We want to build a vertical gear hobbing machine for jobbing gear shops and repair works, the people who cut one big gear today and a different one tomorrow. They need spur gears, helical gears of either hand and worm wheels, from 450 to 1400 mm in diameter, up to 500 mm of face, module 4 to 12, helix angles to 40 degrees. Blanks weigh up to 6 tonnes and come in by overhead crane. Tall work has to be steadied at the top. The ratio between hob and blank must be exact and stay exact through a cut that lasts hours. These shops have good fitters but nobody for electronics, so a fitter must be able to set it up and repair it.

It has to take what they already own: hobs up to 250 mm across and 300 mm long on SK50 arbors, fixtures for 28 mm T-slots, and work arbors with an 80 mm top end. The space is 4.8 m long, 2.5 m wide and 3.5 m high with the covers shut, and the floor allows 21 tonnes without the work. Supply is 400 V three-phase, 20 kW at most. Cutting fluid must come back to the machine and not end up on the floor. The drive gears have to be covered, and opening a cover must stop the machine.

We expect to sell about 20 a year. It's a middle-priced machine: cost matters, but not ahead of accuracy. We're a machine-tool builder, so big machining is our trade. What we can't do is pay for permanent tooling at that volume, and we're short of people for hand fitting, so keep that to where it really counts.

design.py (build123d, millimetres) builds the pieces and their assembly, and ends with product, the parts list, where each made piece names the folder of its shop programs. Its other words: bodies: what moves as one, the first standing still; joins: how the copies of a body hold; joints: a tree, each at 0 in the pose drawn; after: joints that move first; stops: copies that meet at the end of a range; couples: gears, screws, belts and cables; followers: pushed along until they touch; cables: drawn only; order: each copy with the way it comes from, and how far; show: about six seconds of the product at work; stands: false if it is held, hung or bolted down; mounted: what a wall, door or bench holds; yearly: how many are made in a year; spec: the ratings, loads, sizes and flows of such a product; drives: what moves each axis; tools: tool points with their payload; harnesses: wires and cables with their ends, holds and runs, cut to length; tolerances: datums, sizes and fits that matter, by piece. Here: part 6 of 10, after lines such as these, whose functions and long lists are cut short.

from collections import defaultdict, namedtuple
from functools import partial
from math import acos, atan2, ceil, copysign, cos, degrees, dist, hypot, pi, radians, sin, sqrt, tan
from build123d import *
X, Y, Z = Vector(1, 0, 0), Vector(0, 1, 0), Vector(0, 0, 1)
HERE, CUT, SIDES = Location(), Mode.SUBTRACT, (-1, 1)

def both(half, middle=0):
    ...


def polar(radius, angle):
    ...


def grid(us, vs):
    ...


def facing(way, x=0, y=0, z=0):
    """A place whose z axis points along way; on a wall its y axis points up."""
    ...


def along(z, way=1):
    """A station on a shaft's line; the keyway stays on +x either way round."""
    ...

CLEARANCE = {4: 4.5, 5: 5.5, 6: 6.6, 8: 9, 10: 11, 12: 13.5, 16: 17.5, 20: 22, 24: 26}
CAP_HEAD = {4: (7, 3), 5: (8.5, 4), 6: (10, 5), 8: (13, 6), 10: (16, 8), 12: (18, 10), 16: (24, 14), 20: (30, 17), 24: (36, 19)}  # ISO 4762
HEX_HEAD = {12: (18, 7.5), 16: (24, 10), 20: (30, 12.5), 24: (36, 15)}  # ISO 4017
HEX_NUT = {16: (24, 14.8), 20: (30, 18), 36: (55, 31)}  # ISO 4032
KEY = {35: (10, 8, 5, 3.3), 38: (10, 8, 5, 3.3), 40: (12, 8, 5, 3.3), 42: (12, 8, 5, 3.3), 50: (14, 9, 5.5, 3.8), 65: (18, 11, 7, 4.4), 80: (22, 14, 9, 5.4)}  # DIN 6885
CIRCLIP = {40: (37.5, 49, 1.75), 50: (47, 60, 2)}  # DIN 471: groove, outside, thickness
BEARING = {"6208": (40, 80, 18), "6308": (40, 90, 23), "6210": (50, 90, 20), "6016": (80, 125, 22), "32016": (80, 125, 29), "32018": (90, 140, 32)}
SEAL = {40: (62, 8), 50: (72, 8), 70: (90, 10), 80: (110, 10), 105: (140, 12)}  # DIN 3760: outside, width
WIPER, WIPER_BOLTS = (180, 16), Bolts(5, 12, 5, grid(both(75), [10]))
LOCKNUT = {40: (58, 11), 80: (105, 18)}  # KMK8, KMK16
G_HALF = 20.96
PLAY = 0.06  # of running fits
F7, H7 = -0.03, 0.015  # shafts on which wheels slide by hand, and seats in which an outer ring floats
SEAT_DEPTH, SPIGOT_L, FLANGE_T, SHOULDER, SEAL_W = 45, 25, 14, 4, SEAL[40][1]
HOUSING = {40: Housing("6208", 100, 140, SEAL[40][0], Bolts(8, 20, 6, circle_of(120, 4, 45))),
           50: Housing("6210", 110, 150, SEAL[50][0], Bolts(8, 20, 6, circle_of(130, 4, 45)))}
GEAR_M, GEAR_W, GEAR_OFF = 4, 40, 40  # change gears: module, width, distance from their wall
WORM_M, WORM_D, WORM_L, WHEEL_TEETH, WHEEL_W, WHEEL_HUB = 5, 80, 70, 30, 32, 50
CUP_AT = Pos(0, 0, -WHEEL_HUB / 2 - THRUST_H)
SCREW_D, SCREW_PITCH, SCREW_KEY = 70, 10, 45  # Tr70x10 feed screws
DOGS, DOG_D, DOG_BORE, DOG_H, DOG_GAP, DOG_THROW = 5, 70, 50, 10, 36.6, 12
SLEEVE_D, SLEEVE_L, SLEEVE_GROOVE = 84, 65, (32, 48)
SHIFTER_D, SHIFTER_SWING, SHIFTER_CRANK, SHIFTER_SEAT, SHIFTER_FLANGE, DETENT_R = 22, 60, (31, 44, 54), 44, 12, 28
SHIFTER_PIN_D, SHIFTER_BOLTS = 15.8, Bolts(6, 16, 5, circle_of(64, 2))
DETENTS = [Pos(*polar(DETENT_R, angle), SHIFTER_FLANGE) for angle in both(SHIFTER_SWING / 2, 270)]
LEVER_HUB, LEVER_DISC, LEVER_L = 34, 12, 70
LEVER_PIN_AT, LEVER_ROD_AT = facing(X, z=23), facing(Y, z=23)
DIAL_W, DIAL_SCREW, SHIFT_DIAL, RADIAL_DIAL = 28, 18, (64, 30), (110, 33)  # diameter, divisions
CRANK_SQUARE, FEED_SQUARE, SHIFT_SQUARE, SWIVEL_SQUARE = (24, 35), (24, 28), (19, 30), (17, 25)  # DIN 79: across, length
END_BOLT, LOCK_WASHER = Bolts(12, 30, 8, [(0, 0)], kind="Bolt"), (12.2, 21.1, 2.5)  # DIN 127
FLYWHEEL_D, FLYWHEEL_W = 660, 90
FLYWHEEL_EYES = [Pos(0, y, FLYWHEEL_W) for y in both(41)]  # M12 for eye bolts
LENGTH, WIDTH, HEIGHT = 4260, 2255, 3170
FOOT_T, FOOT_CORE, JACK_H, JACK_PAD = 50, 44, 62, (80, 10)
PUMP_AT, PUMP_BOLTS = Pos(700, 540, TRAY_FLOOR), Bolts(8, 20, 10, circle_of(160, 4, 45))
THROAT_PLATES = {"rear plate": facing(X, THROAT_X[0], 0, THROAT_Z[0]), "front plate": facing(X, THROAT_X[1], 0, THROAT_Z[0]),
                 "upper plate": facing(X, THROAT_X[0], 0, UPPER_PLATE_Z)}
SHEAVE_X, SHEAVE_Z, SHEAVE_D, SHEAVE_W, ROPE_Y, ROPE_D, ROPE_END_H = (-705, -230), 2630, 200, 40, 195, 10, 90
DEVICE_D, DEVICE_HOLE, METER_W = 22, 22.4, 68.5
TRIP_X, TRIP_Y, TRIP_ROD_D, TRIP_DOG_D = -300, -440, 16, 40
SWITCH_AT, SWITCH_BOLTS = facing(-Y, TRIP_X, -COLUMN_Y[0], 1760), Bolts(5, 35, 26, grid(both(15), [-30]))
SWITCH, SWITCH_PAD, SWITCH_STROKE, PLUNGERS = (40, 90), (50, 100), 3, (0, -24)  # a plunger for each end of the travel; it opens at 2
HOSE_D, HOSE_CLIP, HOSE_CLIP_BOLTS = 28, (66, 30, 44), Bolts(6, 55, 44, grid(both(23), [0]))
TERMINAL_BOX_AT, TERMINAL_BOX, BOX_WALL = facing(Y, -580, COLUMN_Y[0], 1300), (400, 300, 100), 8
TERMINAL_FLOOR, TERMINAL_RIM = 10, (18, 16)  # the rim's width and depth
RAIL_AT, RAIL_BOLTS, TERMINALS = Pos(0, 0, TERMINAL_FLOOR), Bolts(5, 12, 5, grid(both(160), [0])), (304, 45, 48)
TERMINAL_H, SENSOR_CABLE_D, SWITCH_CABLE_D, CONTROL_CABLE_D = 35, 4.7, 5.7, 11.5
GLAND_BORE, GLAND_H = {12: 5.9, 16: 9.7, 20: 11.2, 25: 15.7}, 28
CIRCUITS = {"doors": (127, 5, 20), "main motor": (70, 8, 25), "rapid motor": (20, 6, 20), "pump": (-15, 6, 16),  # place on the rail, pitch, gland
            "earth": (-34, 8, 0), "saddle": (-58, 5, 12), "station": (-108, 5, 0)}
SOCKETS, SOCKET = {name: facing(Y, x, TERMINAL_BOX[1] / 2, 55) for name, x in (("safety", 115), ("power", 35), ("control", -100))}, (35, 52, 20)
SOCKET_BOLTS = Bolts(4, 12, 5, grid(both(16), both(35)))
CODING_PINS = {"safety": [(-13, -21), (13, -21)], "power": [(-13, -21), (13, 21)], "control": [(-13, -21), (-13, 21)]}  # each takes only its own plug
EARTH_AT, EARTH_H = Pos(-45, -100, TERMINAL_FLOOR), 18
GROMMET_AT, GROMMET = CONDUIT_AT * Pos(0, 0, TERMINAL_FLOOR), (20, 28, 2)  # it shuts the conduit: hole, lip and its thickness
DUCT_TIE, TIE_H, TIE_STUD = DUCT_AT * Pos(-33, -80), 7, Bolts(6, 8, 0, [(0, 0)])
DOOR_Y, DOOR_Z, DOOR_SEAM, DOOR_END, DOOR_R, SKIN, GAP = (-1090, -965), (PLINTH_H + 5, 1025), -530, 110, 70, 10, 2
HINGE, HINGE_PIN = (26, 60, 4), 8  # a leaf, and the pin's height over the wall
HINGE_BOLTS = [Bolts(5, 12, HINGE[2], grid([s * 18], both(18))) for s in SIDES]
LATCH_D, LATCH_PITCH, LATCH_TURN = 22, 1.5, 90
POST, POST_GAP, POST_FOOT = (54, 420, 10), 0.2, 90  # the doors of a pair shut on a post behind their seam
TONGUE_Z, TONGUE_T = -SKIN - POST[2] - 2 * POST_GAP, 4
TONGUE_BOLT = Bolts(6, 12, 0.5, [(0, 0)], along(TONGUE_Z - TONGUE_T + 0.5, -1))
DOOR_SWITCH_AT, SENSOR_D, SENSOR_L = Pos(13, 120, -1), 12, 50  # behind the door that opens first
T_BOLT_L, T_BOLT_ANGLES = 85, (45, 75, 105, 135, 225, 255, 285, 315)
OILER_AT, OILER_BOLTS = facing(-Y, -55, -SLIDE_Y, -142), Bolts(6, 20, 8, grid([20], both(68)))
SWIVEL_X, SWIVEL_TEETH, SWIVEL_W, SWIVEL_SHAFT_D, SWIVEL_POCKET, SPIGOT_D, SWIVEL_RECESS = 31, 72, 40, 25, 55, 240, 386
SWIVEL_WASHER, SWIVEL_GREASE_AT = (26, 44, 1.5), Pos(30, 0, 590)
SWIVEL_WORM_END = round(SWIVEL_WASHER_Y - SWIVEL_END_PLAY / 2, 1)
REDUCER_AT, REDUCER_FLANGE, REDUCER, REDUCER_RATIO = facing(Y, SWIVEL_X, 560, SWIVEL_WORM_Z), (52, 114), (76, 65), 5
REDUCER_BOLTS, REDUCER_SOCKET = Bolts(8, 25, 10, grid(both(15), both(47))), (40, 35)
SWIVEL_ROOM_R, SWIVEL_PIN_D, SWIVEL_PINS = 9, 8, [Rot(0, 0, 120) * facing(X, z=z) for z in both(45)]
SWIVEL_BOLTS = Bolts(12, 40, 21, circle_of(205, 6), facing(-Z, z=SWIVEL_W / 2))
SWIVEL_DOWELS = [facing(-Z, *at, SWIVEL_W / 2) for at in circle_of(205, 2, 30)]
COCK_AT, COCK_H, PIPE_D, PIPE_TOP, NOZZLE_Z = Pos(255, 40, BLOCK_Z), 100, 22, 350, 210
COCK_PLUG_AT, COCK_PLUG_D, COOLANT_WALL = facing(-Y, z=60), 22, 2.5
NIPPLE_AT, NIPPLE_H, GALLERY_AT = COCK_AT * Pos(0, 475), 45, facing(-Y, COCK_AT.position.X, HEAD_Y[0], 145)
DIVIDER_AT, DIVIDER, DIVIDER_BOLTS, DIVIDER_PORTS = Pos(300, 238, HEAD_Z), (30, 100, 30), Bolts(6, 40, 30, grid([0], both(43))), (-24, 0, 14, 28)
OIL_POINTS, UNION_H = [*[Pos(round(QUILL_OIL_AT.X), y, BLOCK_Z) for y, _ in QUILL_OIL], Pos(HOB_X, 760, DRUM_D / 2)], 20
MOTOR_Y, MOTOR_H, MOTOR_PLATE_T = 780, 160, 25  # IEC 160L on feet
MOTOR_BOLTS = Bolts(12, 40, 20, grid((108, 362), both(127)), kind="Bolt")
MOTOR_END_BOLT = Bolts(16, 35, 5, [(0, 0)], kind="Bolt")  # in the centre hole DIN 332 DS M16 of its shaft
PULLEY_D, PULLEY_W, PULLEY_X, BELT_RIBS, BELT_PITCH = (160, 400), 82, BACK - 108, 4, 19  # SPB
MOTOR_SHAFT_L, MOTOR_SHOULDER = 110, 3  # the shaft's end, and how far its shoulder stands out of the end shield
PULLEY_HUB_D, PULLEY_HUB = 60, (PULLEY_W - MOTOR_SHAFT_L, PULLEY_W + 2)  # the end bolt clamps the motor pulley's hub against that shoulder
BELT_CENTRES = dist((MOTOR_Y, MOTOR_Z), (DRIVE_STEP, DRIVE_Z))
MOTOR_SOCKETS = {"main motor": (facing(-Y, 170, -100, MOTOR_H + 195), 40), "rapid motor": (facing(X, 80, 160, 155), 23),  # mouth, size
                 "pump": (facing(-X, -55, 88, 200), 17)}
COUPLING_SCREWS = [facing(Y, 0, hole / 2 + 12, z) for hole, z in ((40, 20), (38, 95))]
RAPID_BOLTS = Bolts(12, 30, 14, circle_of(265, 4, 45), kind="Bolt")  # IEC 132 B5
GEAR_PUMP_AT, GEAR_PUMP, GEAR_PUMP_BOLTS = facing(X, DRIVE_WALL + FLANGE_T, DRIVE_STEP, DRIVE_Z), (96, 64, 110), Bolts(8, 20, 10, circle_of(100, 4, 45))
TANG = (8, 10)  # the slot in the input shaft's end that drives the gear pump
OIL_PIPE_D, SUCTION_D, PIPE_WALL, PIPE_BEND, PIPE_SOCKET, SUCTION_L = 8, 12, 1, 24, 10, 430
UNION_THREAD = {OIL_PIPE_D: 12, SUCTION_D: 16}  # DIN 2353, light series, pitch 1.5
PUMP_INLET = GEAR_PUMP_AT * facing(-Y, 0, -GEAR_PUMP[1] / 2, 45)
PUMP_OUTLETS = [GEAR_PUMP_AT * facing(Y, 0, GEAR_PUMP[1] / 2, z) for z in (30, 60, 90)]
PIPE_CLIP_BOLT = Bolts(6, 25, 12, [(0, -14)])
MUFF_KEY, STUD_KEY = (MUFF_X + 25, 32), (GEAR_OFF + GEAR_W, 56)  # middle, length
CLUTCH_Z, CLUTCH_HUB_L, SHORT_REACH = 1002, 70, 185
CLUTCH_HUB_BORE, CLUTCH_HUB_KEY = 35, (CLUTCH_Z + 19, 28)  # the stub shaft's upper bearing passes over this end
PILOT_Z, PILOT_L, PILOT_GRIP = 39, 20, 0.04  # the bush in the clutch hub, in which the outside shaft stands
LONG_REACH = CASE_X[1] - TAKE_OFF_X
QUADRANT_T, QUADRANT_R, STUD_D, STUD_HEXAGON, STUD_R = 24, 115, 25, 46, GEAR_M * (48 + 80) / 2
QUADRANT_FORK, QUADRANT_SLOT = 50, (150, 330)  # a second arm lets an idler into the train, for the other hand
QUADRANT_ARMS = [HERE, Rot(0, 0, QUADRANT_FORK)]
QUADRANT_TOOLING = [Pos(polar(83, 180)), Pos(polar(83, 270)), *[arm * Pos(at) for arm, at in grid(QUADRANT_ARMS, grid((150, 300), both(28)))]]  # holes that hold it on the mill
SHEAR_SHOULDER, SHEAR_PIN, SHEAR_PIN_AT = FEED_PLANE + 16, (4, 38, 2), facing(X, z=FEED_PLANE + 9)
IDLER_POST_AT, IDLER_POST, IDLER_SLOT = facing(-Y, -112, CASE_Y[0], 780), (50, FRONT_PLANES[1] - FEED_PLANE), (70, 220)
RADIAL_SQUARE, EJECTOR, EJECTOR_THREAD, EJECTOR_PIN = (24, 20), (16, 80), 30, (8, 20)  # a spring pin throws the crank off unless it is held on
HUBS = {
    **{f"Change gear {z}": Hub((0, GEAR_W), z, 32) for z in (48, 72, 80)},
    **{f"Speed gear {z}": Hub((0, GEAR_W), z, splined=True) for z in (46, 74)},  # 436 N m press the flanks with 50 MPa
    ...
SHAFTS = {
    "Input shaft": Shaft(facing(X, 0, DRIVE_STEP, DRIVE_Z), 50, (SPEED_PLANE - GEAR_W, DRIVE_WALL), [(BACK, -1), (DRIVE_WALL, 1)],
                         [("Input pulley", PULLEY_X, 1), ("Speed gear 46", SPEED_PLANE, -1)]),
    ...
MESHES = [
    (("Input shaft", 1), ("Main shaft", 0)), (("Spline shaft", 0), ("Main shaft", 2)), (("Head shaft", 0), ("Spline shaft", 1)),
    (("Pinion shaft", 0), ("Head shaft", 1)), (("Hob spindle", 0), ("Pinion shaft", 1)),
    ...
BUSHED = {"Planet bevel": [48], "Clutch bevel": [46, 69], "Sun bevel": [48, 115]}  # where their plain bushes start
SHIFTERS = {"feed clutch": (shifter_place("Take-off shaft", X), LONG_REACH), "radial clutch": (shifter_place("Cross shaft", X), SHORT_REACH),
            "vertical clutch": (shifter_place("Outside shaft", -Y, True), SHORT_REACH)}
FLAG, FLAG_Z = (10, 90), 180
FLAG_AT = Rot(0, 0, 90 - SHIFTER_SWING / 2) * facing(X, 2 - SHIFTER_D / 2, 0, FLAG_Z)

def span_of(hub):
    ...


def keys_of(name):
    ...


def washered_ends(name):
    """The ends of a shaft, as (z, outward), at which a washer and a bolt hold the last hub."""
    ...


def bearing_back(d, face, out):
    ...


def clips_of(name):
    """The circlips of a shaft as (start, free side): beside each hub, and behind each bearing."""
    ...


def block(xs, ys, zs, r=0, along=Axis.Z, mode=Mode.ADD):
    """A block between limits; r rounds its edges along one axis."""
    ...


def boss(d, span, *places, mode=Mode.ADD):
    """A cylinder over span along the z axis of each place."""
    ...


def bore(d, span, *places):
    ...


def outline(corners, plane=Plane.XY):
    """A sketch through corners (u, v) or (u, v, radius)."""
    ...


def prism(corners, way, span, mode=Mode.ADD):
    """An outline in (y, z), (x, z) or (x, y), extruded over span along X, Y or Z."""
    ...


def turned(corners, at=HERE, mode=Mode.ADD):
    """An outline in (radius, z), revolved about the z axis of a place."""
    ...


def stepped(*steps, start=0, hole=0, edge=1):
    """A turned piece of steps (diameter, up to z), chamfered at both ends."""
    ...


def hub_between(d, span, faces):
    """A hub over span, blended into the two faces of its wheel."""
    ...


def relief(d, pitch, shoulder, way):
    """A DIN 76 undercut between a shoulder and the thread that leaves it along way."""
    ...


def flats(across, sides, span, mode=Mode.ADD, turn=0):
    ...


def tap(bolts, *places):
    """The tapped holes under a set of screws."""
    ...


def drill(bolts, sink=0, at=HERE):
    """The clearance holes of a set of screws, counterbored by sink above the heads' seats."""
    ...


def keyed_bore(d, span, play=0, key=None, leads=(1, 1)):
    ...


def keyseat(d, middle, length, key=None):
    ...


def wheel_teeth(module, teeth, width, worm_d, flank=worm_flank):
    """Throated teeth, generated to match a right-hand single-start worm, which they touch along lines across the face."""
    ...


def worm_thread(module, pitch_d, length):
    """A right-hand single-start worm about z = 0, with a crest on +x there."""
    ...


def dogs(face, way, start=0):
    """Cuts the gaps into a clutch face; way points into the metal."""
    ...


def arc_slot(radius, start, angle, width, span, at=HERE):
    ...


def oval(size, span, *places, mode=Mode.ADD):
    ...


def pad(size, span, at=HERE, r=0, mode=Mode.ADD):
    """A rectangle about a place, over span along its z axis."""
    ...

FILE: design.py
def make_clutch_wheel():
    span = (-WHEEL_HUB / 2, WHEEL_HUB / 2 + DOG_H)
    with BuildPart() as wheel:
        wheel_teeth(WORM_M, WHEEL_TEETH, WHEEL_W, WORM_D)
        boss(DOG_D, span)
        dogs(span[1], -1)
        bore(40 + PLAY, span)
    return wheel.part


def make_swivel_worm():
    with BuildPart() as worm:
        worm_thread(WORM_M, WORM_D, WORM_L)
        hub_between(SWIVEL_WASHER[1], both(SWIVEL_WORM_END), both(WORM_L / 2))
        bore(SWIVEL_SHAFT_D, both(SWIVEL_WORM_END))
        bore(SWIVEL_PIN_D, both(25), *SWIVEL_PINS)
    return worm.part


def make_swivel_wheel():
    with BuildPart() as wheel:
        wheel_teeth(WORM_M, SWIVEL_TEETH, SWIVEL_W, WORM_D)
        bore(170, both(SWIVEL_W / 2))
        bore(16, (0, SWIVEL_W), *SWIVEL_DOWELS)
        drill(SWIVEL_BOLTS, 20)
    return wheel.part


def make_flywheel():
    """Turned smooth all over, with a solid web: nothing on it can catch a hand or a sleeve."""
    rim, width = FLYWHEEL_D / 2, FLYWHEEL_W + 20
    with BuildPart() as wheel:
        turned([(0, 0), (55, 0), (55, 40, 10), (rim - 40, 40, 10), (rim - 40, 10, 1), (rim, 10, 3), (rim, width, 3), (rim - 40, width, 1), (rim - 40, 62, 10),
                (55, 62, 10), (55, FLYWHEEL_W, 1), (0, FLYWHEEL_W)])
        keyed_bore(50, (0, FLYWHEEL_W))
        bore(12, (-21, 0), *FLYWHEEL_EYES)
    return wheel.part


def vee_section(pitch_d, depth):
    """The corners of the SPB grooves from one side of a pulley to the other, down to depth under the rim."""
    rim, slope = pitch_d / 2 + 3.5, tan(radians(19))
    mouth = 7 + 3.5 * slope
    return [(r, PULLEY_W / 2 + (k - (BELT_RIBS - 1) / 2) * BELT_PITCH + z) for k in range(BELT_RIBS)
            for r, z in ((rim, -mouth), (rim - depth, depth * slope - mouth), (rim - depth, mouth - depth * slope), (rim, mouth))]


def pulley(pitch_d, hole, hub=None, leads=(1, 1)):
    rim = pitch_d / 2 + 3.5
    with BuildPart() as wheel:
        turned([(0, 0), (rim, 0), *vee_section(pitch_d, 17.5), (rim, PULLEY_W), (0, PULLEY_W)])
        if rim > 150:
            for face, floor in ((0, 32), (PULLEY_W, PULLEY_W - 32)):
                turned([(48, face), (52, floor, 6), (rim - 34, floor, 6), (rim - 30, face)], mode=CUT)
        if hub:
            hub_between(PULLEY_HUB_D, hub, (0, PULLEY_W))
        keyed_bore(hole, hub or (0, PULLEY_W), leads=leads)
    return wheel.part


def make_motor_pulley():
    return pulley(PULLEY_D[0], 42, PULLEY_HUB, leads=(0.5, 1))


def make_input_pulley():
    return pulley(PULLEY_D[1], 50)


# ---------------------------------------------------------------- quadrants and clutches, mostly
def make_quadrant():
    span, (near, far) = (0, QUADRANT_T), QUADRANT_SLOT
    slots = [arm * Pos((near + far) / 2, 0) for arm in QUADRANT_ARMS]
    with BuildPart() as quadrant:
        boss(190, span)
        for arm in QUADRANT_ARMS:
            oval((far + 70, 80), span, arm * Pos(far / 2, 0))
        prism([(0, 0), (176, 0), polar(176, QUADRANT_FORK), (*polar(176, 123), 20)], Z, span)
        bore(HOUSING[40].flange + 0.1, span)
        arc_slot(QUADRANT_R, 75, 30, CLEARANCE[16], span)
        oval((far - near, 18), span, *slots, mode=CUT)
        oval((far - near + 30, 31), (0, 12), *slots, mode=CUT)
        bore(CLEARANCE[6], span, *QUADRANT_TOOLING)
    return quadrant.part


def make_idler_arm():
    span, (near, far) = (0, QUADRANT_T), IDLER_SLOT
    with BuildPart() as arm:
        oval((far + 56, 56), span, Pos(far / 2, 0))
        oval((far - near + 18, 18), span, Pos((near + far) / 2, 0), mode=CUT)
        bore(16, span)
    return arm.part


def make_idler_post():
    with BuildPart() as post:
        stepped(IDLER_POST, hole=CLEARANCE[16])
    return post.part


def make_gear_stud():
    end = GEAR_OFF + 2 * GEAR_W + 0.1
    with BuildPart() as stud:
        stepped((16, QUADRANT_T), (STUD_D - PLAY, end), start=2)
        flats(STUD_HEXAGON, 6, (QUADRANT_T, GEAR_OFF - 5.1), turn=90)
        relief(16, 2, QUADRANT_T, -1)
        tap(END_BOLT, along(end))
    return stud.part


def make_stud_sleeve():
    with BuildPart() as sleeve:
        stepped((52, GEAR_OFF), (40 + F7, GEAR_OFF + 2 * GEAR_W), start=GEAR_OFF - 5, hole=STUD_D)
        keyseat(40, *STUD_KEY)
    return sleeve.part


def make_clutch_sleeve():
    with BuildPart() as sleeve:
        stepped((DOG_D, 16), (SLEEVE_D, SLEEVE_GROOVE[0]), (60, SLEEVE_GROOVE[1]), (SLEEVE_D, SLEEVE_L))
        dogs(0, 1, 180 / DOGS)
        keyed_bore(40, (0, SLEEVE_L), PLAY)
    return sleeve.part


def make_clutch_hub():
    with BuildPart() as hub:
        stepped((DOG_D, CLUTCH_HUB_L))
        dogs(CLUTCH_HUB_L, -1)
        bore(DOG_BORE, (PILOT_Z, CLUTCH_HUB_L))
        keyed_bore(CLUTCH_HUB_BORE, (0, PILOT_Z))
    return hub.part


def make_shaft_collar():
    with BuildPart() as collar:
        stepped((76, 44), hole=40, edge=4)
        bore(8, (0, 40), facing(X, z=DIAL_SCREW))
    return collar.part


def shifter(reach, flag=False):
    """A crank whose pin runs in a clutch sleeve's groove; z counts from the sleeve's axis."""
    tip, web, neck = SHIFTER_CRANK
    with BuildPart() as crank:
        stepped((SHIFTER_D - PLAY, reach + SHIFTER_FLANGE + LEVER_HUB), start=web)
        boss(42, (web, neck))
        boss(SHIFTER_PIN_D, (tip, web), Pos(DOG_THROW, 0))
        bore(6, both(20), Pos(0, 0, reach + SHIFTER_FLANGE) * LEVER_PIN_AT)
        if flag:
            bore(FLAG[0], both(SHIFTER_D), FLAG_AT)
    return crank.part


def make_short_shifter():
    return shifter(SHORT_REACH)


def make_long_shifter():
    return shifter(LONG_REACH, flag=True)


def shifter_bush(reach, flag=False):
    with BuildPart() as bush:
        stepped((SHIFTER_SEAT, 0), (80, SHIFTER_FLANGE - PLAY), start=SHIFTER_CRANK[2] + PLAY - reach, hole=SHIFTER_D)
        drill(SHIFTER_BOLTS, 8)
        arc_slot(DETENT_R, 90 - SHIFTER_SWING / 2, SHIFTER_SWING, 6.05, (SHIFTER_FLANGE - 6, SHIFTER_FLANGE))
        for at in DETENTS:
            turned([(0, -2), (2, 0), (0, 0)], at, CUT)
        if flag:
            block(both(SHIFTER_SEAT), (0, SHIFTER_SEAT), both(FLAG[0] / 2 + 2, FLAG_Z - reach), mode=CUT)
    return bush.part


def make_short_shifter_bush():
    return shifter_bush(SHORT_REACH)


def make_long_shifter_bush():
    return shifter_bush(LONG_REACH, flag=True)


def make_lever_hub():
    with BuildPart() as hub:
        stepped((74, LEVER_DISC), (44, LEVER_HUB), hole=SHIFTER_D)
        bore(6, both(22), LEVER_PIN_AT)
        bore(10, (0, 22), LEVER_ROD_AT)
        bore(6, (0, LEVER_DISC), Pos(0, DETENT_R))
        bore(8, (0, LEVER_DISC), Pos(0, -DETENT_R))
    return hub.part


def make_lever_rod():  # M10 at both ends
    with BuildPart() as rod:
        stepped((10, 22), (13, LEVER_L), (10, LEVER_L + 14), start=12)
        relief(10, 1.5, 22, -1)
        relief(10, 1.5, LEVER_L, 1)
    return rod.part


# ---------------------------------------------------------------- bought parts
def make_screw(d, length):
    head, socket = CAP_HEAD[d]
    with BuildPart() as screw:
        stepped((d, 0), (head, d), start=-length, edge=0.6)
        flats(socket, 6, (0.45 * d, d), CUT)
    return screw.part


def make_bolt(d, length):
    across, high = HEX_HEAD[d]
    with BuildPart() as bolt:
        stepped((d, 1), start=-length, edge=0.6)
        flats(across, 6, (0, high))
    return bolt.part


def make_set_screw(d, length):
    with BuildPart() as screw:
        stepped((d, 0), start=-length, edge=0.6)
        flats(d / 2, 6, (-0.55 * d, 0), CUT)
    return screw.part


def make_levelling_foot():
    with BuildPart() as foot:
        stepped(JACK_PAD, (24, JACK_H))
        flats(12, 6, (JACK_H - 13, JACK_H), CUT)
    return foot.part


def make_nut(d):
    across, high = HEX_NUT[d]
    with BuildPart() as nut:
        flats(across, 6, (0, high))
        bore(d, (0, high))
    return nut.part


def make_ring(hole, d, high, start=0):
    with BuildPart() as ring:
        boss(d, (start, high))
        if hole:
            bore(hole, (start, high))
    return ring.part


def make_bearing_ring(number, outer):
    hole, d, width = BEARING[number]
    race, row, track = hole + 0.32 * (d - hole), hole + 0.45 * (d - hole), width / 4
    with BuildPart() as ring:
        add(make_ring(race + 0.2, d, width) if outer else make_ring(hole, race, width))
        if number[0] == "6" and outer:
            bore(row + 0.4, both(track + PLAY, width / 2))
        elif number[0] == "6":
            add(make_ring(race, row, width / 2 + track, width / 2 - track))
    return ring.part


def make_locknut(d):
    outside, high = LOCKNUT[d]
    with BuildPart() as nut:
        turned([(d / 2, 0), (outside / 2 - 6, 0), (outside / 2, 3), (outside / 2, high), (d / 2, high)])
        for k in range(4):
            pad((6, 7), (0, high), Rot(0, 0, 90 * k + 45) * Pos(outside / 2, 0), mode=CUT)
    return nut.part


def make_circlip(d):
    groove, outside, thick = CIRCLIP[d]
    with BuildPart() as clip:
        boss(outside, (0, thick))
        bore(groove, (0, thick))
        block((0, d), both(3), (0, thick), mode=CUT)
    return clip.part


def make_key(width, length):
    with BuildPart() as key:
        with BuildSketch(Plane.YZ):
            SlotOverall(length, width, rotation=90)
        extrude(amount=next(size[1] for size in KEY.values() if size[0] == width))
    return key.part

def make_dowel(d, length):
    with BuildPart() as pin:
        stepped((d, length), edge=d / 10)
    return pin.part


def make_t_bolt():  # DIN 787 M20 for a slot of 22
    with BuildPart() as bolt:
        stepped((20, T_BOLT_L), start=-1)
        pad((35, 35), (-14, 0), r=4)
    return bolt.part


def make_t_nut(throat, head, high, neck):  # DIN 508, tapped M16
    with BuildPart() as nut:
        pad((head, head), (-high, 0))
        pad((head, throat - 0.4), (0, neck))
        bore(16, (-high, neck))
    return nut.part


def make_rope_terminal():
    with BuildPart() as terminal:
        stepped((16, 0), (26, ROPE_END_H), start=-27, edge=2)
        for span in ((0, 14), (50, 70)):
            flats(27, 6, span)
    return terminal.part


def make_spring_plunger():
    with BuildPart() as plunger:
        stepped((8, 17), start=1, edge=0.5)
        bore(5.05, (1, 8))
        flats(4, 6, (13, 17), CUT)
    return plunger.part


def make_plunger_nose():
    with BuildPart() as nose:
        turned([(0, 0), (1.5, 0), (2.5, 1), (2.5, 7), (0, 7)])
    return nose.part


def make_sealing_grommet():
    (hole, lip, thick), floor, cable = GROMMET, -TERMINAL_FLOOR, CONTROL_CABLE_D / 2 + 0.1
    with BuildPart() as grommet:
        stepped((hole + 0.04, 0), (lip, thick), start=floor, hole=2 * cable, edge=0.5)
        turned([(0, floor + 2), (cable, floor + 2), (hole / 2 - 2, floor + 3), (hole / 2 - 1, thick), (0, thick)], mode=CUT)
    return grommet.part


def make_crank_ejector():
    with BuildPart() as plunger:
        stepped((13.5, -EJECTOR_THREAD), (EJECTOR[0], 0), start=-EJECTOR[1], edge=0.5)
        bore(EJECTOR_PIN[0] + 0.05, (-2 * EJECTOR_PIN[1], 0))
    return plunger.part


def make_ejector_pin():
    with BuildPart() as pin:
        stepped(EJECTOR_PIN, start=-EJECTOR_PIN[1])
    return pin.part


def make_ball_knob():  # DIN 319
    with BuildPart() as knob:
        with Locations((0, 0, 16)):
            Sphere(18)
        split(bisect_by=Plane.XY)
        bore(10, (0, 17))
    return knob.part


def make_door_knob():
    """The knob of a quarter-turn latch, with the square that takes its tongue."""
    with BuildPart() as knob:
        turned([(0, TONGUE_Z), (6, TONGUE_Z), (6, 5.1), (9, 5.1), (9, 26), (23, 32, 6), (23, 54, 12), (0, 54)])
        flats(8, 4, (TONGUE_Z - TONGUE_T + 0.5, TONGUE_Z))
        tap(TONGUE_BOLT)
    return knob.part


def make_latch_tongue():
    """Reaches along +x behind the door post."""
    with BuildPart() as tongue:
        oval((50, 20), (TONGUE_Z - TONGUE_T, TONGUE_Z), Pos(15, 0))
        flats(8, 4, (TONGUE_Z - TONGUE_T, TONGUE_Z), CUT)
    return tongue.part


def make_latch_barrel():
    with BuildPart() as barrel:
        stepped((LATCH_D, 0), (32, 5), start=-SKIN - POST[2] - POST_GAP - 0.1, hole=12.1)
    return barrel.part


def make_inductive_switch():
    with BuildPart() as switch:
        stepped((10.5, -40), (SENSOR_D, 0), start=-SENSOR_L, edge=0.5)
    return switch.part


def make_lip_seal(d):
    """The lip is drawn at its free size, under that of the shaft."""
    lip, outside, width = d / 2 - 0.5, SEAL[d][0] / 2, SEAL[d][1]
    with BuildPart() as seal:
        turned([(lip + 1.5, 0), (lip, 1.5), (lip, 3), (lip + 2, width), (outside, width), (outside, 0),
                (outside - 2.5, 0), (outside - 2.5, width - 2.5), (lip + 4, width - 2.5), (lip + 4, 0)])
    return seal.part


def make_wiper():
    (length, high), t = WIPER, WIPER_BOLTS.grip
    with BuildPart() as wiper:
        prism([(2, 0), (high, 0), (high, t), (4, t), (0, t + 4), (0, t)], X, both(length / 2))
        drill(WIPER_BOLTS)
    return wiper.part


def make_o_ring(hole, cord):
    with BuildPart() as ring:
        Torus((hole + cord) / 2, cord / 2)
    return ring.part


def make_gear_pump():
    with BuildPart() as pump:
        stepped((HOUSING[50].seal, 0), (120, GEAR_PUMP_BOLTS.grip), start=-6)
        oval(GEAR_PUMP[:2], (0, GEAR_PUMP[2]))
        bore(18.1, (-6, 20))
        for d, at in ((SUCTION_D, PUMP_INLET), *grid([OIL_PIPE_D], PUMP_OUTLETS)):
            bore(UNION_THREAD[d], (-14, 0), GEAR_PUMP_AT.inverse() * at)
        drill(GEAR_PUMP_BOLTS)
    return pump.part


def make_gear_pump_shaft():
    with BuildPart() as shaft:
        boss(18, (0.1, FLANGE_T + 19.9))
        pad((16, TANG[0] - PLAY), (1 - TANG[1], 1))
    return shaft.part


def make_pipe_union(d):
    size = UNION_THREAD[d]
    with BuildPart() as union:
        stepped((size, 0), (size + 2, UNION_H), start=-12)
        for span in ((0, 6), (9, UNION_H - 1)):
            flats(size + 5, 6, span)
        bore(d - 2 * PIPE_WALL, (-12, UNION_H))
        bore(d, (UNION_H - PIPE_SOCKET, UNION_H))
    return union.part


def make_pipe_cap():
    with BuildPart() as cap:
        stepped((14, 5), start=-PIPE_SOCKET)
        flats(17, 6, (1 - PIPE_SOCKET, 1))
        bore(OIL_PIPE_D, (-PIPE_SOCKET, 0))
    return cap.part


def make_strainer():
    with BuildPart() as strainer:
        stepped((22, 20), (56, 90), edge=2)
        bore(SUCTION_D, (0, PIPE_SOCKET))
        bore(SUCTION_D - 2 * PIPE_WALL, (0, 80))
        bore(8, both(30), *[facing(way, z=z) for way, z in grid((X, Y), (40, 65))])
    return strainer.part


def make_pipe_clip():
    with BuildPart() as clip:
        block(both(7), (-22, 8), (0, PIPE_CLIP_BOLT.grip), 2)
        oval((2 * OIL_PIPE_D, OIL_PIPE_D), both(7), Rot(0, 90, 0), mode=CUT)
        drill(PIPE_CLIP_BOLT)
    return clip.part


def make_filler_elbow():
    with BuildPart() as elbow:
        stepped((G_HALF, 0), (26, 35), start=-14)
        turned([(0, -14), (16, -14), (16, 35), (22, 35), (22, 50, 4), (0, 50)], facing(Y, z=35))
        bore(14, (-14, 35))
    return elbow.part


def make_hinge_leaf(leaf):
    """One half of a butt hinge: the fixed leaf has the outer knuckles and the pin."""
    (width, high, t), side, pin = HINGE, SIDES[leaf], facing(Y, z=HINGE_PIN)
    with BuildPart() as hinge:
        block((side * 9, side * width), both(high / 2), (0, t))
        for span in [both(14.9)] if leaf else [(-high / 2, -15), (15, high / 2)]:
            boss(15, span, pin)
            block((side * 2, side * 10), span, (0, t + 2))
        boss(8 + 0.1 * leaf, both(15), pin, mode=CUT if leaf else Mode.ADD)
        drill(HINGE_BOLTS[leaf])
    return hinge.part


def finned_case(d, span, axis, fins):
    boss(d - 36, span, axis)
    for k in fins:
        pad((30, 5), span, axis * Rot(0, 0, k) * Pos(d / 2 - 15, 0))


def motor_socket(motor):
    at, d = MOTOR_SOCKETS[motor]
    boss(d, (-20, 0), at)
    pad((d + 8, d + 8), (-20, -16), at, 4)


def make_main_motor():  # IEC 160L B3 with brake
    axis = facing(X, z=MOTOR_H)
    with BuildPart() as motor:
        finned_case(312, (45, 430), axis, [a for a in range(-15, 196, 15) if abs(a - 90) > 20])
        turned([(0, MOTOR_SHOULDER), (60, MOTOR_SHOULDER), (130, 25), (130, 430), (155, 430), (155, 635, 40), (0, 635)], axis)
        for side in SIDES:
            block((75, 395), (side * 70, side * 155), (0, MOTOR_BOLTS.grip))
            block((75, 395), (side * 70, side * 90), (0, 70))
        block((90, 250), both(80), (MOTOR_H + 110, MOTOR_H + 230), 12)
        motor_socket("main motor")
        bore(45.2, (0, 80), axis)
        bore(60.2, (80, 120), axis)
        drill(MOTOR_BOLTS)
    return motor.part


def make_main_motor_shaft():
    with BuildPart() as shaft:
        stepped((60, -80.1), (45, 0), (42, MOTOR_SHAFT_L), start=-119.9)
        keyseat(42, MOTOR_SHAFT_L - PULLEY_W / 2, 56)
        tap(MOTOR_END_BOLT, along(MOTOR_SHAFT_L))
    return shaft.part


def make_rapid_motor():  # IEC 132M B5 with brake
    with BuildPart() as motor:
        finned_case(258, (60, 338), HERE, [a for a in range(0, 360, 18) if abs(a - 90) > 20])
        turned([(0, -4), (115, -4), (115, 0), (150, 0), (150, RAPID_BOLTS.grip), (95, RAPID_BOLTS.grip), (105, 60), (105, 338), (128, 338), (128, 488, 35), (0, 488)])
        boss(12, (0, 230), facing(Y, z=400))  # the brake's hand release
        block(both(60), (95, 190), (90, 220), 10, Axis.Y)
        motor_socket("rapid motor")
        bore(40.2, (-4, 100))
        drill(RAPID_BOLTS)
    return motor.part


def make_rapid_motor_shaft():
    with BuildPart() as shaft:
        stepped((38, 0), (40, 99.9), start=-80)
        keyseat(38, -50, 45)
    return shaft.part


def make_slip_coupling():
    with BuildPart() as coupling:
        stepped((70, 30), (100, 42), (120, 62), (95, 85), (70, 130))
        keyed_bore(40, (0, 55))
        keyed_bore(38, (60, 130))
        bore(8, (-16, 8), *COUPLING_SCREWS)
    return coupling.part


def make_swivel_reducer():
    with BuildPart() as case:
        pad(REDUCER_FLANGE, (0, REDUCER_BOLTS.grip), r=8)
        stepped(REDUCER, edge=3)
        bore(REDUCER_SOCKET[0] + 0.1, (2.9, REDUCER[1] - 10))
        bore(SWIVEL_SHAFT_D + 0.1, (0, REDUCER[1]))
        drill(REDUCER_BOLTS)
    return case.part


def make_reducer_output():
    with BuildPart() as sleeve:
        stepped(REDUCER_SOCKET, start=3)
        flats(SWIVEL_SQUARE[0], 4, (0, SWIVEL_SQUARE[1] + 3), CUT)
    return sleeve.part


def make_reducer_input():
    end = REDUCER[1] + 2
    with BuildPart() as shaft:
        stepped((REDUCER_SOCKET[0], REDUCER[1] - 10.1), (SWIVEL_SHAFT_D, end), start=REDUCER_SOCKET[1] + 0.1)
        flats(SWIVEL_SQUARE[0], 4, (end - 1, end + SWIVEL_SQUARE[1]))
    return shaft.part


def make_belt():
    """Four banded SPB belts, about the motor's axis, with the large pulley on +x."""
    small, large = [d / 2 for d in PULLEY_D]
    lean = degrees(acos((small - large) / BELT_CENTRES))
    ribs = vee_section(2 * small, 13)
    back = [(small + 3.7, z) if r > small else (r, z) for r, z in ribs]
    section = outline([*back, (small + 7, ribs[-1][1]), (small + 7, ribs[0][1])], Plane.XZ).face()
    run = sqrt(BELT_CENTRES**2 - (large - small) ** 2)
    with BuildPart() as belt:
        add([Solid.revolve(section, 360 - 2 * lean, Axis.Z).moved(Rot(0, 0, lean)),
             *[Solid.extrude(section, Y * -side * run).moved(Rot(0, 0, side * lean)) for side in SIDES],
             Solid.revolve(section.moved(Pos(large - small, 0)), 2 * lean, Axis.Z).moved(Pos(BELT_CENTRES, 0) * Rot(0, 0, -lean))])
    return belt.part


def make_coolant_pump():
    with BuildPart() as pump:
        turned([(0, -110), (50, -110), (50, 0), (92, 0), (92, PUMP_BOLTS.grip), (50, PUMP_BOLTS.grip), (50, 70), (68, 80), (68, 270, 20), (0, 270)])
        block(both(35), (60, 110), (160, 240), 6, Axis.Y)
        boss(32, (0, 85), facing(-X, z=40))
        motor_socket("pump")
        drill(PUMP_BOLTS)
    return pump.part


def make_oil_pump():
    with BuildPart() as pump:
        pad((90, 156), (0, OILER_BOLTS.grip), r=6)
        pad((86, 120), (0, 70), r=10)
        turned([(0, 70), (24, 70), (24, 80), (8, 80), (8, 100), (18, 104, 4), (18, 122, 8), (0, 122)])
        drill(OILER_BOLTS)
    return pump.part


def make_coolant_cock():
    with BuildPart() as cock:
        stepped((G_HALF, 0), (34, COCK_H), start=-14)
        for span in ((0, 16), (COCK_H - 20, COCK_H)):
            flats(36, 6, span)
        boss(COCK_PLUG_D + 8, (-19, 20), COCK_PLUG_AT)
        bore(COCK_PLUG_D, (-14, 20), COCK_PLUG_AT)
        bore(14, (-14, COCK_H))
        bore(PIPE_D, (COCK_H - 20, COCK_H))
    return cock.part


def make_cock_plug():
    r = (COCK_PLUG_D - 0.04) / 2
    with BuildPart() as plug:
        turned([(0, -13.9), (r, -13.9), (r, 30), (5, 30), (5, 95), (14, 100, 4), (14, 125, 8), (0, 125)])
        bore(13, both(r), facing(Y))
    return plug.part


def make_hose_nipple():
    with BuildPart() as nipple:
        stepped((G_HALF, 0), (26, NIPPLE_H), start=-14)
        flats(30, 6, (0, 12))
        bore(12, (-14, NIPPLE_H))
    return nipple.part


def make_hose_clip():  # DIN 3015
    with BuildPart() as clip:
        pad(HOSE_CLIP, (0, HOSE_CLIP[2]), r=4)
        bore(HOSE_D + 0.4, both(HOSE_CLIP[1]), facing(Y, z=HOSE_CLIP[2] / 2))
        drill(HOSE_CLIP_BOLTS)
    return clip.part


def make_screw_plug():  # DIN 910 G1/2
    with BuildPart() as plug:
        stepped((G_HALF, 0), (30, 5), start=-14)
        flats(19, 6, (4, 14))
    return plug.part


def make_socket_plug():  # DIN 906 R1/2
    with BuildPart() as plug:
        stepped((G_HALF, 0), start=-10)
        flats(10, 6, (-5, 0), CUT)
    return plug.part


def make_sight_glass():
    with BuildPart() as glass:
        stepped((G_HALF, 1), start=-10)
        flats(27, 6, (0, 9))
        bore(17, (7, 9))
    return glass.part


def make_oil_cup():
    with BuildPart() as cup:
        stepped((G_HALF, 0), (24, 35), (56, 110), (16, 130), start=-14, edge=2)
        flats(27, 6, (0, 12))
    return cup.part


def make_oil_divider():
    with BuildPart() as divider:
        pad(DIVIDER, (0, DIVIDER[2]), r=2)
        drill(DIVIDER_BOLTS)
    return divider.part


def make_oil_union():
    with BuildPart() as union:
        stepped((10, UNION_H), start=-8, hole=4)
        for span in ((0, 6), (10, UNION_H - 1)):
            flats(14, 6, span)
        bore(4, (0, UNION_H))
    return union.part


def make_limit_switch():
    with BuildPart() as switch:
        pad(SWITCH, (0, SWITCH_BOLTS.grip), r=4)
        bore(12.1, (8, SWITCH_BOLTS.grip), *[Pos(0, y) for y in PLUNGERS])
        drill(SWITCH_BOLTS)
    return switch.part


def make_switch_plunger():
    roller = SWITCH_AT.position.Y - TRIP_Y - TRIP_DOG_D / 2 + SWITCH_STROKE - 7
    with BuildPart() as plunger:
        boss(12, (12, roller))
        boss(14, both(3), facing(X, z=roller))
    return plunger.part


def make_panel_device(head, high):
    """A 22 mm push button or lamp."""
    with BuildPart() as device:
        turned([(0, -42), (DEVICE_D / 2, -42), (DEVICE_D / 2, 0), (14.5, 0), (14.5, 7), (10, 7), (10, high - 8),
                (head / 2, high - 8), (head / 2, high, 4), (0, high)])
    return device.part


def make_ammeter():
    with BuildPart() as meter:
        pad((METER_W, METER_W), (-40, 0))
        pad((76, 76), (0, 22), r=4)
        pad((64, 48), (20, 22), Pos(0, 7), 2, CUT)
    return meter.part


def make_terminal_rail():
    with BuildPart() as rail:
        pad((TERMINALS[0] + 40, 35), (0, RAIL_BOLTS.grip))
        for x, pitch, _ in CIRCUITS.values():
            pad((pitch, TERMINALS[1] - 20), (0, TERMINALS[2] + 3), Pos(x, 0))  # marker carriers
        pad(TERMINALS, (0, TERMINALS[2]))
        drill(RAIL_BOLTS)
    return rail.part


def make_gland(size):
    with BuildPart() as gland:
        stepped((size, 0), (size + 3, GLAND_H), start=-BOX_WALL)
        flats(size + 5, 6, (0, 6))
        flats(size + 5, 6, (12, 24))
        bore(GLAND_BORE[size], (-BOX_WALL, GLAND_H))
    return gland.part


def make_cabinet_socket(name):
    with BuildPart() as socket:
        pad((43, 80), (0, SOCKET_BOLTS.grip), r=5)
        pad((43, 60), (0, 29), r=5)
        pad(SOCKET, (-SOCKET[2], 0), r=4)
        pad(SOCKET, (17, 29), r=4, mode=CUT)
        boss(5, (17, 28), *[Pos(at) for at in CODING_PINS[name]])
        drill(SOCKET_BOLTS)
    return socket.part


def make_earth_stud():
    """A pillar with an M6 stud, whose nut leaves room for the ring lug."""
    with BuildPart() as stud:
        stepped((8, 0), (6, EARTH_H + 10), start=-22, edge=0.5)
        flats(14, 6, (0, EARTH_H))
        flats(10, 6, (EARTH_H + 1.2, EARTH_H + 6.4))
    return stud.part


def make_tie_mount():
    with BuildPart() as mount:
        stepped((TIE_STUD.d, 1), start=-TIE_STUD.length, edge=0.5)
        pad((12, 16), (0, TIE_H), r=2)
        block(both(6), both(3), (TIE_H - 4.5, TIE_H - 2), mode=CUT)
    return mount.part


# ---------------------------------------------------------------- fitting: each copy's place, body and step
PLACES, BODIES = defaultdict(list), defaultdict(list, frame=[])
BODY_OF, AXIS_OF, WHEELS = {}, {}, {}
JOINS, JOINTS, LINKS, STOPS, FOLLOWERS = [], [], [], [], []
BENCHES = [[]]  # the order of assembly, and above it the groups that are being built aside


def xyz(vector):
    return [round(v, 5) for v in Vector(vector)]


def axis_of(at):
    return Plane(at).z_dir


def point(at, x=0, y=0, z=0):
    return (at * Pos(x, y, z)).position


def copy_of(piece, at, body):
    PLACES[piece].append(at)
    name = f"{piece}-{len(PLACES[piece])}"
    BODY_OF[name] = body
    BODIES[body].append(name)
    return name


def copy_at(piece, at):
    return f"{piece}-{[xyz(place.position) for place in PLACES[piece]].index(xyz(at.position)) + 1}"


def put(names, way, travel=0, **words):
    """A step of the order; way is where it comes from, or a list of moves from its place outward."""
    move = {"path": [xyz(v) for v in way]} if isinstance(way, list) else {"from": xyz(way), "travel": travel}
    BENCHES[-1].append({"put": names, **move, **words})


def fit(piece, place=HERE, body="frame", way=None, travel=100, press=None, **words):
    """Puts one copy, by default down its own z axis."""
    name = copy_of(piece, place, body)
    put([name], axis_of(place) if way is None else way, travel, **words)
    if press:
        JOINS.append([name, press, "press"])
    return name


def fasten(bolts, at=HERE, body="frame", then=()):
    names = [copy_of(bolts.name, at * seat * Pos(0, 0, bolts.grip), body) for seat in bolts.seats]
    put(names, [axis_of(at * bolts.seats[0]) * (bolts.length + 25), *then])
    return names


def fasten_from_the_side(bolts, at, ways):
    """For screws under an overhang: each is brought in along its own way."""
    for seat, way in zip(bolts.seats, ways):
        fit(bolts.name, at * seat * Pos(0, 0, bolts.grip), way=[axis_of(at) * (bolts.length + 2), way])


def bolt_on(piece, bolts, at=HERE, body="frame", way=None, travel=100):
    name = fit(piece, at, body, axis_of(at * bolts.seats[0]) if way is None else way, travel)
    fasten(bolts, at, body)
    return name


def begin_group():
    BENCHES.append([])


def end_group(name, way, travel=0, **words):
    steps = BENCHES.pop()
    BENCHES[-1].append({"group": name, "steps": steps})
    put(["@" + name], way, travel, **words)


def joint(name, kind, on, at, **words):
    """A joint along the z axis of a place; it moves the body of the same name."""
    AXIS_OF[name] = axis_of(at)
    JOINTS.append({"name": name, "type": kind, "on": on, "moves": name, "at": xyz(at.position), "axis": xyz(axis_of(at)), **words})


def fit_unit(parts, way, travel=0):
    """The fixed and the moving part of a bought unit, each as (piece, place, body)."""
    names = [copy_of(*part) for part in parts]
    put(names, way, travel)
    return names


def fit_bearing(number, at, shaft, body, housing, way, travel=0, floats=False):
    inner, outer = fit_unit([(f"Bearing {number} inner", at, body), (f"Bearing {number} outer", at, BODY_OF[housing])], way, travel)
    JOINS.append([inner, shaft, "press"])
    if not floats:
        JOINS.append([outer, housing, "press"])


def fit_key(d, length, at, shaft, key=None, then=()):
    width, _, depth, _ = key or KEY[d]
    fit(f"Key {width}x{length}", at * Pos(d / 2 - depth, 0, 0), BODY_OF[shaft], [Plane(at).x_dir * 12, *then], press=shaft)


def fit_set_ring(piece, at, hole, body, way, travel):
    """A dial or collar with the set screw that holds it."""
    name = fit(piece, at, body, way, travel)
    fit("Set screw M8x12", at * facing(X, hole / 2 + 12, 0, DIAL_SCREW), body, travel=50)
    return name


def fit_end_washer(at, body):
    """The washer on a turning shaft's end, with its locked bolt."""
    fit("End washer", at, body)
    fit("Lock washer", at * Pos(0, 0, END_BOLT.grip), body)
    fasten(END_BOLT, at * Pos(0, 0, LOCK_WASHER[2]), body)


def fit_dowels(places, length, into="Bed-1", on=HERE, d=16, deep=20):
    for at in places:
        fit(f"Dowel {d}x{length}", on * at * Pos(0, 0, -deep), BODY_OF[into], travel=800, press=into)


def fit_wipers(places, on, body):
    for at in places:
        bolt_on("Wiper", WIPER_BOLTS, on * at, body, travel=30)


def fit_throat_plate(piece, name, rest, lifter, lift):
    """It lies on its rest until the lifter takes it along."""
    plate = fit(piece, THROAT_PLATES[name], name, Z, 1800)
    joint(name, "slide", "frame", Pos(THROAT_PLATES[name].position), range=[0, lift])
    STOPS.append({"joint": name, "at": 0, "between": [plate, rest]})
    FOLLOWERS.append({"joint": name, "between": [plate, lifter], "toward": -1})


def fit_limit_switch(names, at, way, dogs):
    """Each dog works a plunger of its own, so that the cabinet knows which end is reached."""
    parts = [("Switch plunger", at * Pos(0, y), name) for y, name in zip(PLUNGERS, names)]
    _, *plungers = fit_unit([("Limit switch", at, "frame"), *parts], way)
    fasten(SWITCH_BOLTS, at, then=[axis_of(at) * 100])
    for (_, place, name), plunger, dog in zip(parts, plungers, dogs):
        joint(name, "slide", "frame", place, range=[-SWITCH_STROKE, 0])
        FOLLOWERS.append({"joint": name, "between": [plunger, dog], "toward": 1})


def hub_place(shaft, k):
    return LINES[shaft] * along(*SHAFTS[shaft].hubs[k][1:])


def contact(wheel, other):
    """A wheel's teeth, the angle at which it meets another, and the way its teeth move there."""
    hub, mate, at = HUBS[SHAFTS[wheel[0]].hubs[wheel[1]][0]], HUBS[SHAFTS[other[0]].hubs[other[1]][0]], hub_place(*wheel)
    toward = (at.inverse() * hub_place(*other) * Pos(0, 0, mate.centre)).position
    angle = degrees(atan2(toward.Y, toward.X))
    return hub.teeth, angle, -axis_of(at) if hub.worm else Plane(at * Rot(0, 0, angle)).y_dir


def time_wheels():
    """Turns each shaft until its wheel's teeth lie in the gaps of its mate."""
    for wheel, mate in MESHES:
        (teeth, angle, way), (mate_teeth, mate_angle, mate_way) = contact(wheel, mate), contact(mate, wheel)
        turn = angle - (180 + round(way.dot(mate_way)) * mate_angle * mate_teeth) / teeth
        LINES[wheel[0]] *= Rot(0, 0, SHAFTS[wheel[0]].hubs[wheel[1]][2] * ((turn + 180 / teeth) % (360 / teeth) - 180 / teeth))
        LINES["Outside shaft"] = LINES["Stub shaft"]


def link(first, second, ratio, joints=None, **words):
    """Two copies that tie their joints together: the first moves by ratio times the second."""
    LINKS.append((*(joints or (BODY_OF[first], BODY_OF[second])), first, second, ratio, words))


def link_wheels():
    for wheel, mate in MESHES:
        first, second = WHEELS[wheel], WHEELS[mate]
        if BODY_OF[first] == "frame":
            continue
        if wheel == ("Pinion shaft", 0):  # also rolls on its mate when the head is swivelled
            FOLLOWERS.append({"joint": BODY_OF[first], "between": [first, second], "pushed": True})
            continue
        (teeth, _, way), (mate_teeth, _, mate_way) = contact(wheel, mate), contact(mate, wheel)
        senses = [AXIS_OF[BODY_OF[WHEELS[w]]].dot(axis_of(hub_place(*w))) for w in (wheel, mate)]
        link(first, second, round(way.dot(mate_way) * senses[0] * senses[1]) * mate_teeth / teeth)


def couples_from(*axes):
    """The links as couples, each following the joint that is nearer to one of the axes."""
    couples, reached = [], list(axes)
    for drive in reached:
        for a, b, first, second, ratio, words in LINKS:
            for follows, leads, between, factor in ((a, b, [first, second], ratio), (b, a, [second, first], 1 / ratio)):
                if leads == drive and follows not in reached:
                    reached.append(follows)
                    couples.append({"follows": follows, "drive": drive, "between": between, **({} if "belt" in words else {"ratio": factor}), **words})
    return couples


def body_of(shaft):
    return shaft.lower()


def fit_hub(shaft, k, way, travel=0, **words):
    piece, at, body = SHAFTS[shaft].hubs[k][0], hub_place(shaft, k), OWN_BODY.get((shaft, k), body_of(shaft))
    if piece in BUSHED:
        begin_group()
        WHEELS[shaft, k] = fit(piece, at, body)
        for z in BUSHED[piece]:
            fit("Plain bush", at * Pos(0, 0, z), body, press=WHEELS[shaft, k])
        end_group(WHEELS[shaft, k].lower(), way, travel)
    else:
        WHEELS[shaft, k] = fit(piece, at, body, way, travel, **words)
    return WHEELS[shaft, k]


def bearer(shaft, z):
    """The copy that carries a key or circlip at a station of a shaft."""
    return "Shear sleeve-1" if shaft == "Feed shaft" and z < SHEAR_SHOULDER else f"{shaft}-1"


def fit_clip(shaft, z, side):
    clip = fit(f"Circlip {SHAFTS[shaft].d}", LINES[shaft] * Pos(0, 0, z), body_of(shaft), axis_of(LINES[shaft]) * side, 4)
    JOINS.append([clip, bearer(shaft, z), "snap"])


def fit_housing(shaft, wall, on="frame", then=(), first=False, piece=None, depth=FLANGE_T, journal=None, sealed=True):
    """A ball bearing, its flanged housing and the seal in that; first: before the shaft is there."""
    (face, out), d, ends = wall, SHAFTS[shaft].d, SHAFTS[shaft].ends
    size, at, beyond = HOUSING[d], SHAFTS[shaft].line * along(face, out), 0 if journal else abs(ends[out > 0] - face)
    way = [axis_of(at) * (SPIGOT_L + 5 + beyond * (not first)), *then]
    begin_group()
    housing = fit(piece or f"Bearing housing {d}", at, on)
    fit_bearing(size.bearing, at * Pos(0, 0, bearing_back(d, 0, 1)), journal or f"{shaft}-1", body_of(shaft), housing, -axis_of(at), 40, floats=True)
    if sealed:
        fit(f"{'Lip seal' if beyond else 'Sealing cap'} {size.seal}", at * Pos(0, 0, depth - SEAL_W), on, travel=20, press=housing)
    end_group(housing.lower(), way)
    fasten(size.bolts, at, on, [axis_of(at) * depth] if depth > FLANGE_T else then)
    return housing


def insert_shaft(shaft, way, travel=0, on="frame", within=None):
    """Pushes a shaft, with the keys that lie within its walls, through the wheels that wait there, and clips them."""
    faces = {out: face for face, out in SHAFTS[shaft].walls}
    low, high = within or (faces.get(-1, -LENGTH), faces.get(1, LENGTH))
    begin_group()
    name = fit(shaft, LINES[shaft], body_of(shaft))
    for middle, length in keys_of(shaft):
        if low < middle < high:
            fit_key(SHAFTS[shaft].d, length, LINES[shaft] * Pos(0, 0, middle), name)
    end_group(shaft.lower(), way, travel)
    for z, side in clips_of(shaft):
        if low < z < high:
            fit_clip(shaft, z, side)
    joint(body_of(shaft), "hinge", on, SHAFTS[shaft].line)
    return name


def thread_on(shaft, side, then=(), face=None):
    """Fits the clips, keys and hubs on the end of a shaft that stands out of its wall."""
    face, end = face or {out: face for face, out in SHAFTS[shaft].walls}[side], SHAFTS[shaft].ends[side > 0]
    line, body, out = LINES[shaft], body_of(shaft), axis_of(LINES[shaft]) * side
    items = [(z, 0, clip_side) for z, clip_side in clips_of(shaft)] + [(z, 1, length) for z, length in keys_of(shaft)]
    items += [(sum(span_of(hub)) / 2, 2, k) for k, hub in enumerate(SHAFTS[shaft].hubs) if span_of(hub)]
    for z, kind, what in sorted((item for item in items if (item[0] - face) * side > 0), key=lambda item: (item[0] * side, item[1])):
        if kind == 0:
            fit_clip(shaft, z, side)
        elif kind == 1:
            fit_key(SHAFTS[shaft].d, what, line * Pos(0, 0, z), bearer(shaft, z), then=then and [out * (abs(end - z) + what / 2 + 2), *then])
        else:
            fit_hub(shaft, what, [out * (abs(end - span_of(SHAFTS[shaft].hubs[what])[side < 0]) + 5), *then])
    if (end, side) in washered_ends(shaft):
        fit_end_washer(line * along(end, side), body)


def fit_shaft(shaft, way, travel=0, on="frame", then=((), ()), ready=None):
    """A shaft and its bearings; ready is the wall whose bearing is there already."""
    insert_shaft(shaft, way, travel, on)
    for k, wall in enumerate(SHAFTS[shaft].walls):
        if k != ready:
            fit_housing(shaft, wall, on, then[k])


def fit_thrust_bearing(screw, at, way, casting=None):
    halves = [("Thrust bearing seat", at, "frame"), ("Thrust bearing washer", at, body_of(screw))]
    seat, washer = fit_unit(halves, way)
    JOINS.append([washer, f"{screw}-1", "press"])
    if casting:
        JOINS.append([seat, casting, "press"])


def fit_thrust_cup(screw, casting):
    fit("Thrust cup", LINES[screw] * CUP_AT, way=[axis_of(LINES[screw]) * 135, *UP], press=casting)


def fit_screw_wheel(screw):
    """The second thrust bearing, the worm wheel and the locknut of a feed screw."""
    line, body, out = LINES[screw], body_of(screw), axis_of(LINES[screw])
    fit_thrust_bearing(screw, line * CUP_AT, [out * 90, *UP])
    fit_key(40, SCREW_KEY, line, f"{screw}-1")
    fit_hub(screw, 0, [out * 70, *UP])
    fit("Locknut KM8", line * Pos(0, 0, WHEEL_HUB / 2), body, [out * 30, *UP])
    joint(body, "hinge", "frame", SHAFTS[screw].line)

def fit_shifter(clutch, shaft, size, engaged=False):
    (at, reach), lever = SHIFTERS[clutch], f"{clutch} lever"
    turned_at = at * Rot(0, 0, SHIFTER_SWING * (0.5 - engaged))
    hub_at, out = turned_at * Pos(0, 0, reach + SHIFTER_FLANGE), axis_of(at)
    begin_group()
    crank = fit(f"{size} shifter", turned_at, lever)
    bush = fit(f"{size} shifter bush", at * Pos(0, 0, reach), travel=reach + 20)
    end_group(clutch, out, reach)
    fasten(SHIFTER_BOLTS, at * Pos(0, 0, reach))
    begin_group()  # the stop pin is pressed in at the bench
    hub = fit("Lever hub", hub_at, lever)
    stop = fit("Dowel 6x16", hub_at * Pos(0, DETENT_R, -5), lever, -out, 30, press=hub)
    end_group(hub.lower(), out, 100)
    fit("Dowel 6x40", hub_at * LEVER_PIN_AT * Pos(0, 0, -20), lever, travel=50, press=hub)
    detent, detent_at = f"{clutch} detent", hub_at * Pos(0, -DETENT_R, -0.5)
    _, plunger = fit_unit([("Spring plunger", detent_at, lever), ("Plunger nose", detent_at, detent)], out, 60)
    joint(detent, "slide", lever, detent_at, range=[0, 1])
    FOLLOWERS.append({"joint": detent, "between": [plunger, bush], "toward": -1})
    fit("Lever rod", hub_at * LEVER_ROD_AT, lever, travel=15)
    fit("Ball knob", hub_at * LEVER_ROD_AT * Pos(0, 0, LEVER_L), lever, travel=18)
    joint(lever, "hinge", "frame", at, range=[0, SHIFTER_SWING] if engaged else [-SHIFTER_SWING, 0], holds_by=[plunger, bush])
    STOPS.extend({"joint": lever, "at": end, "between": [stop, bush]} for end in JOINTS[-1]["range"])
    joint(clutch, "slide", body_of(shaft), hub_place(shaft, 1), range=[0, DOG_THROW] if engaged else [-DOG_THROW, 0])
    FOLLOWERS.append({"joint": clutch, "between": [WHEELS[shaft, 1], crank], "pushed": True})
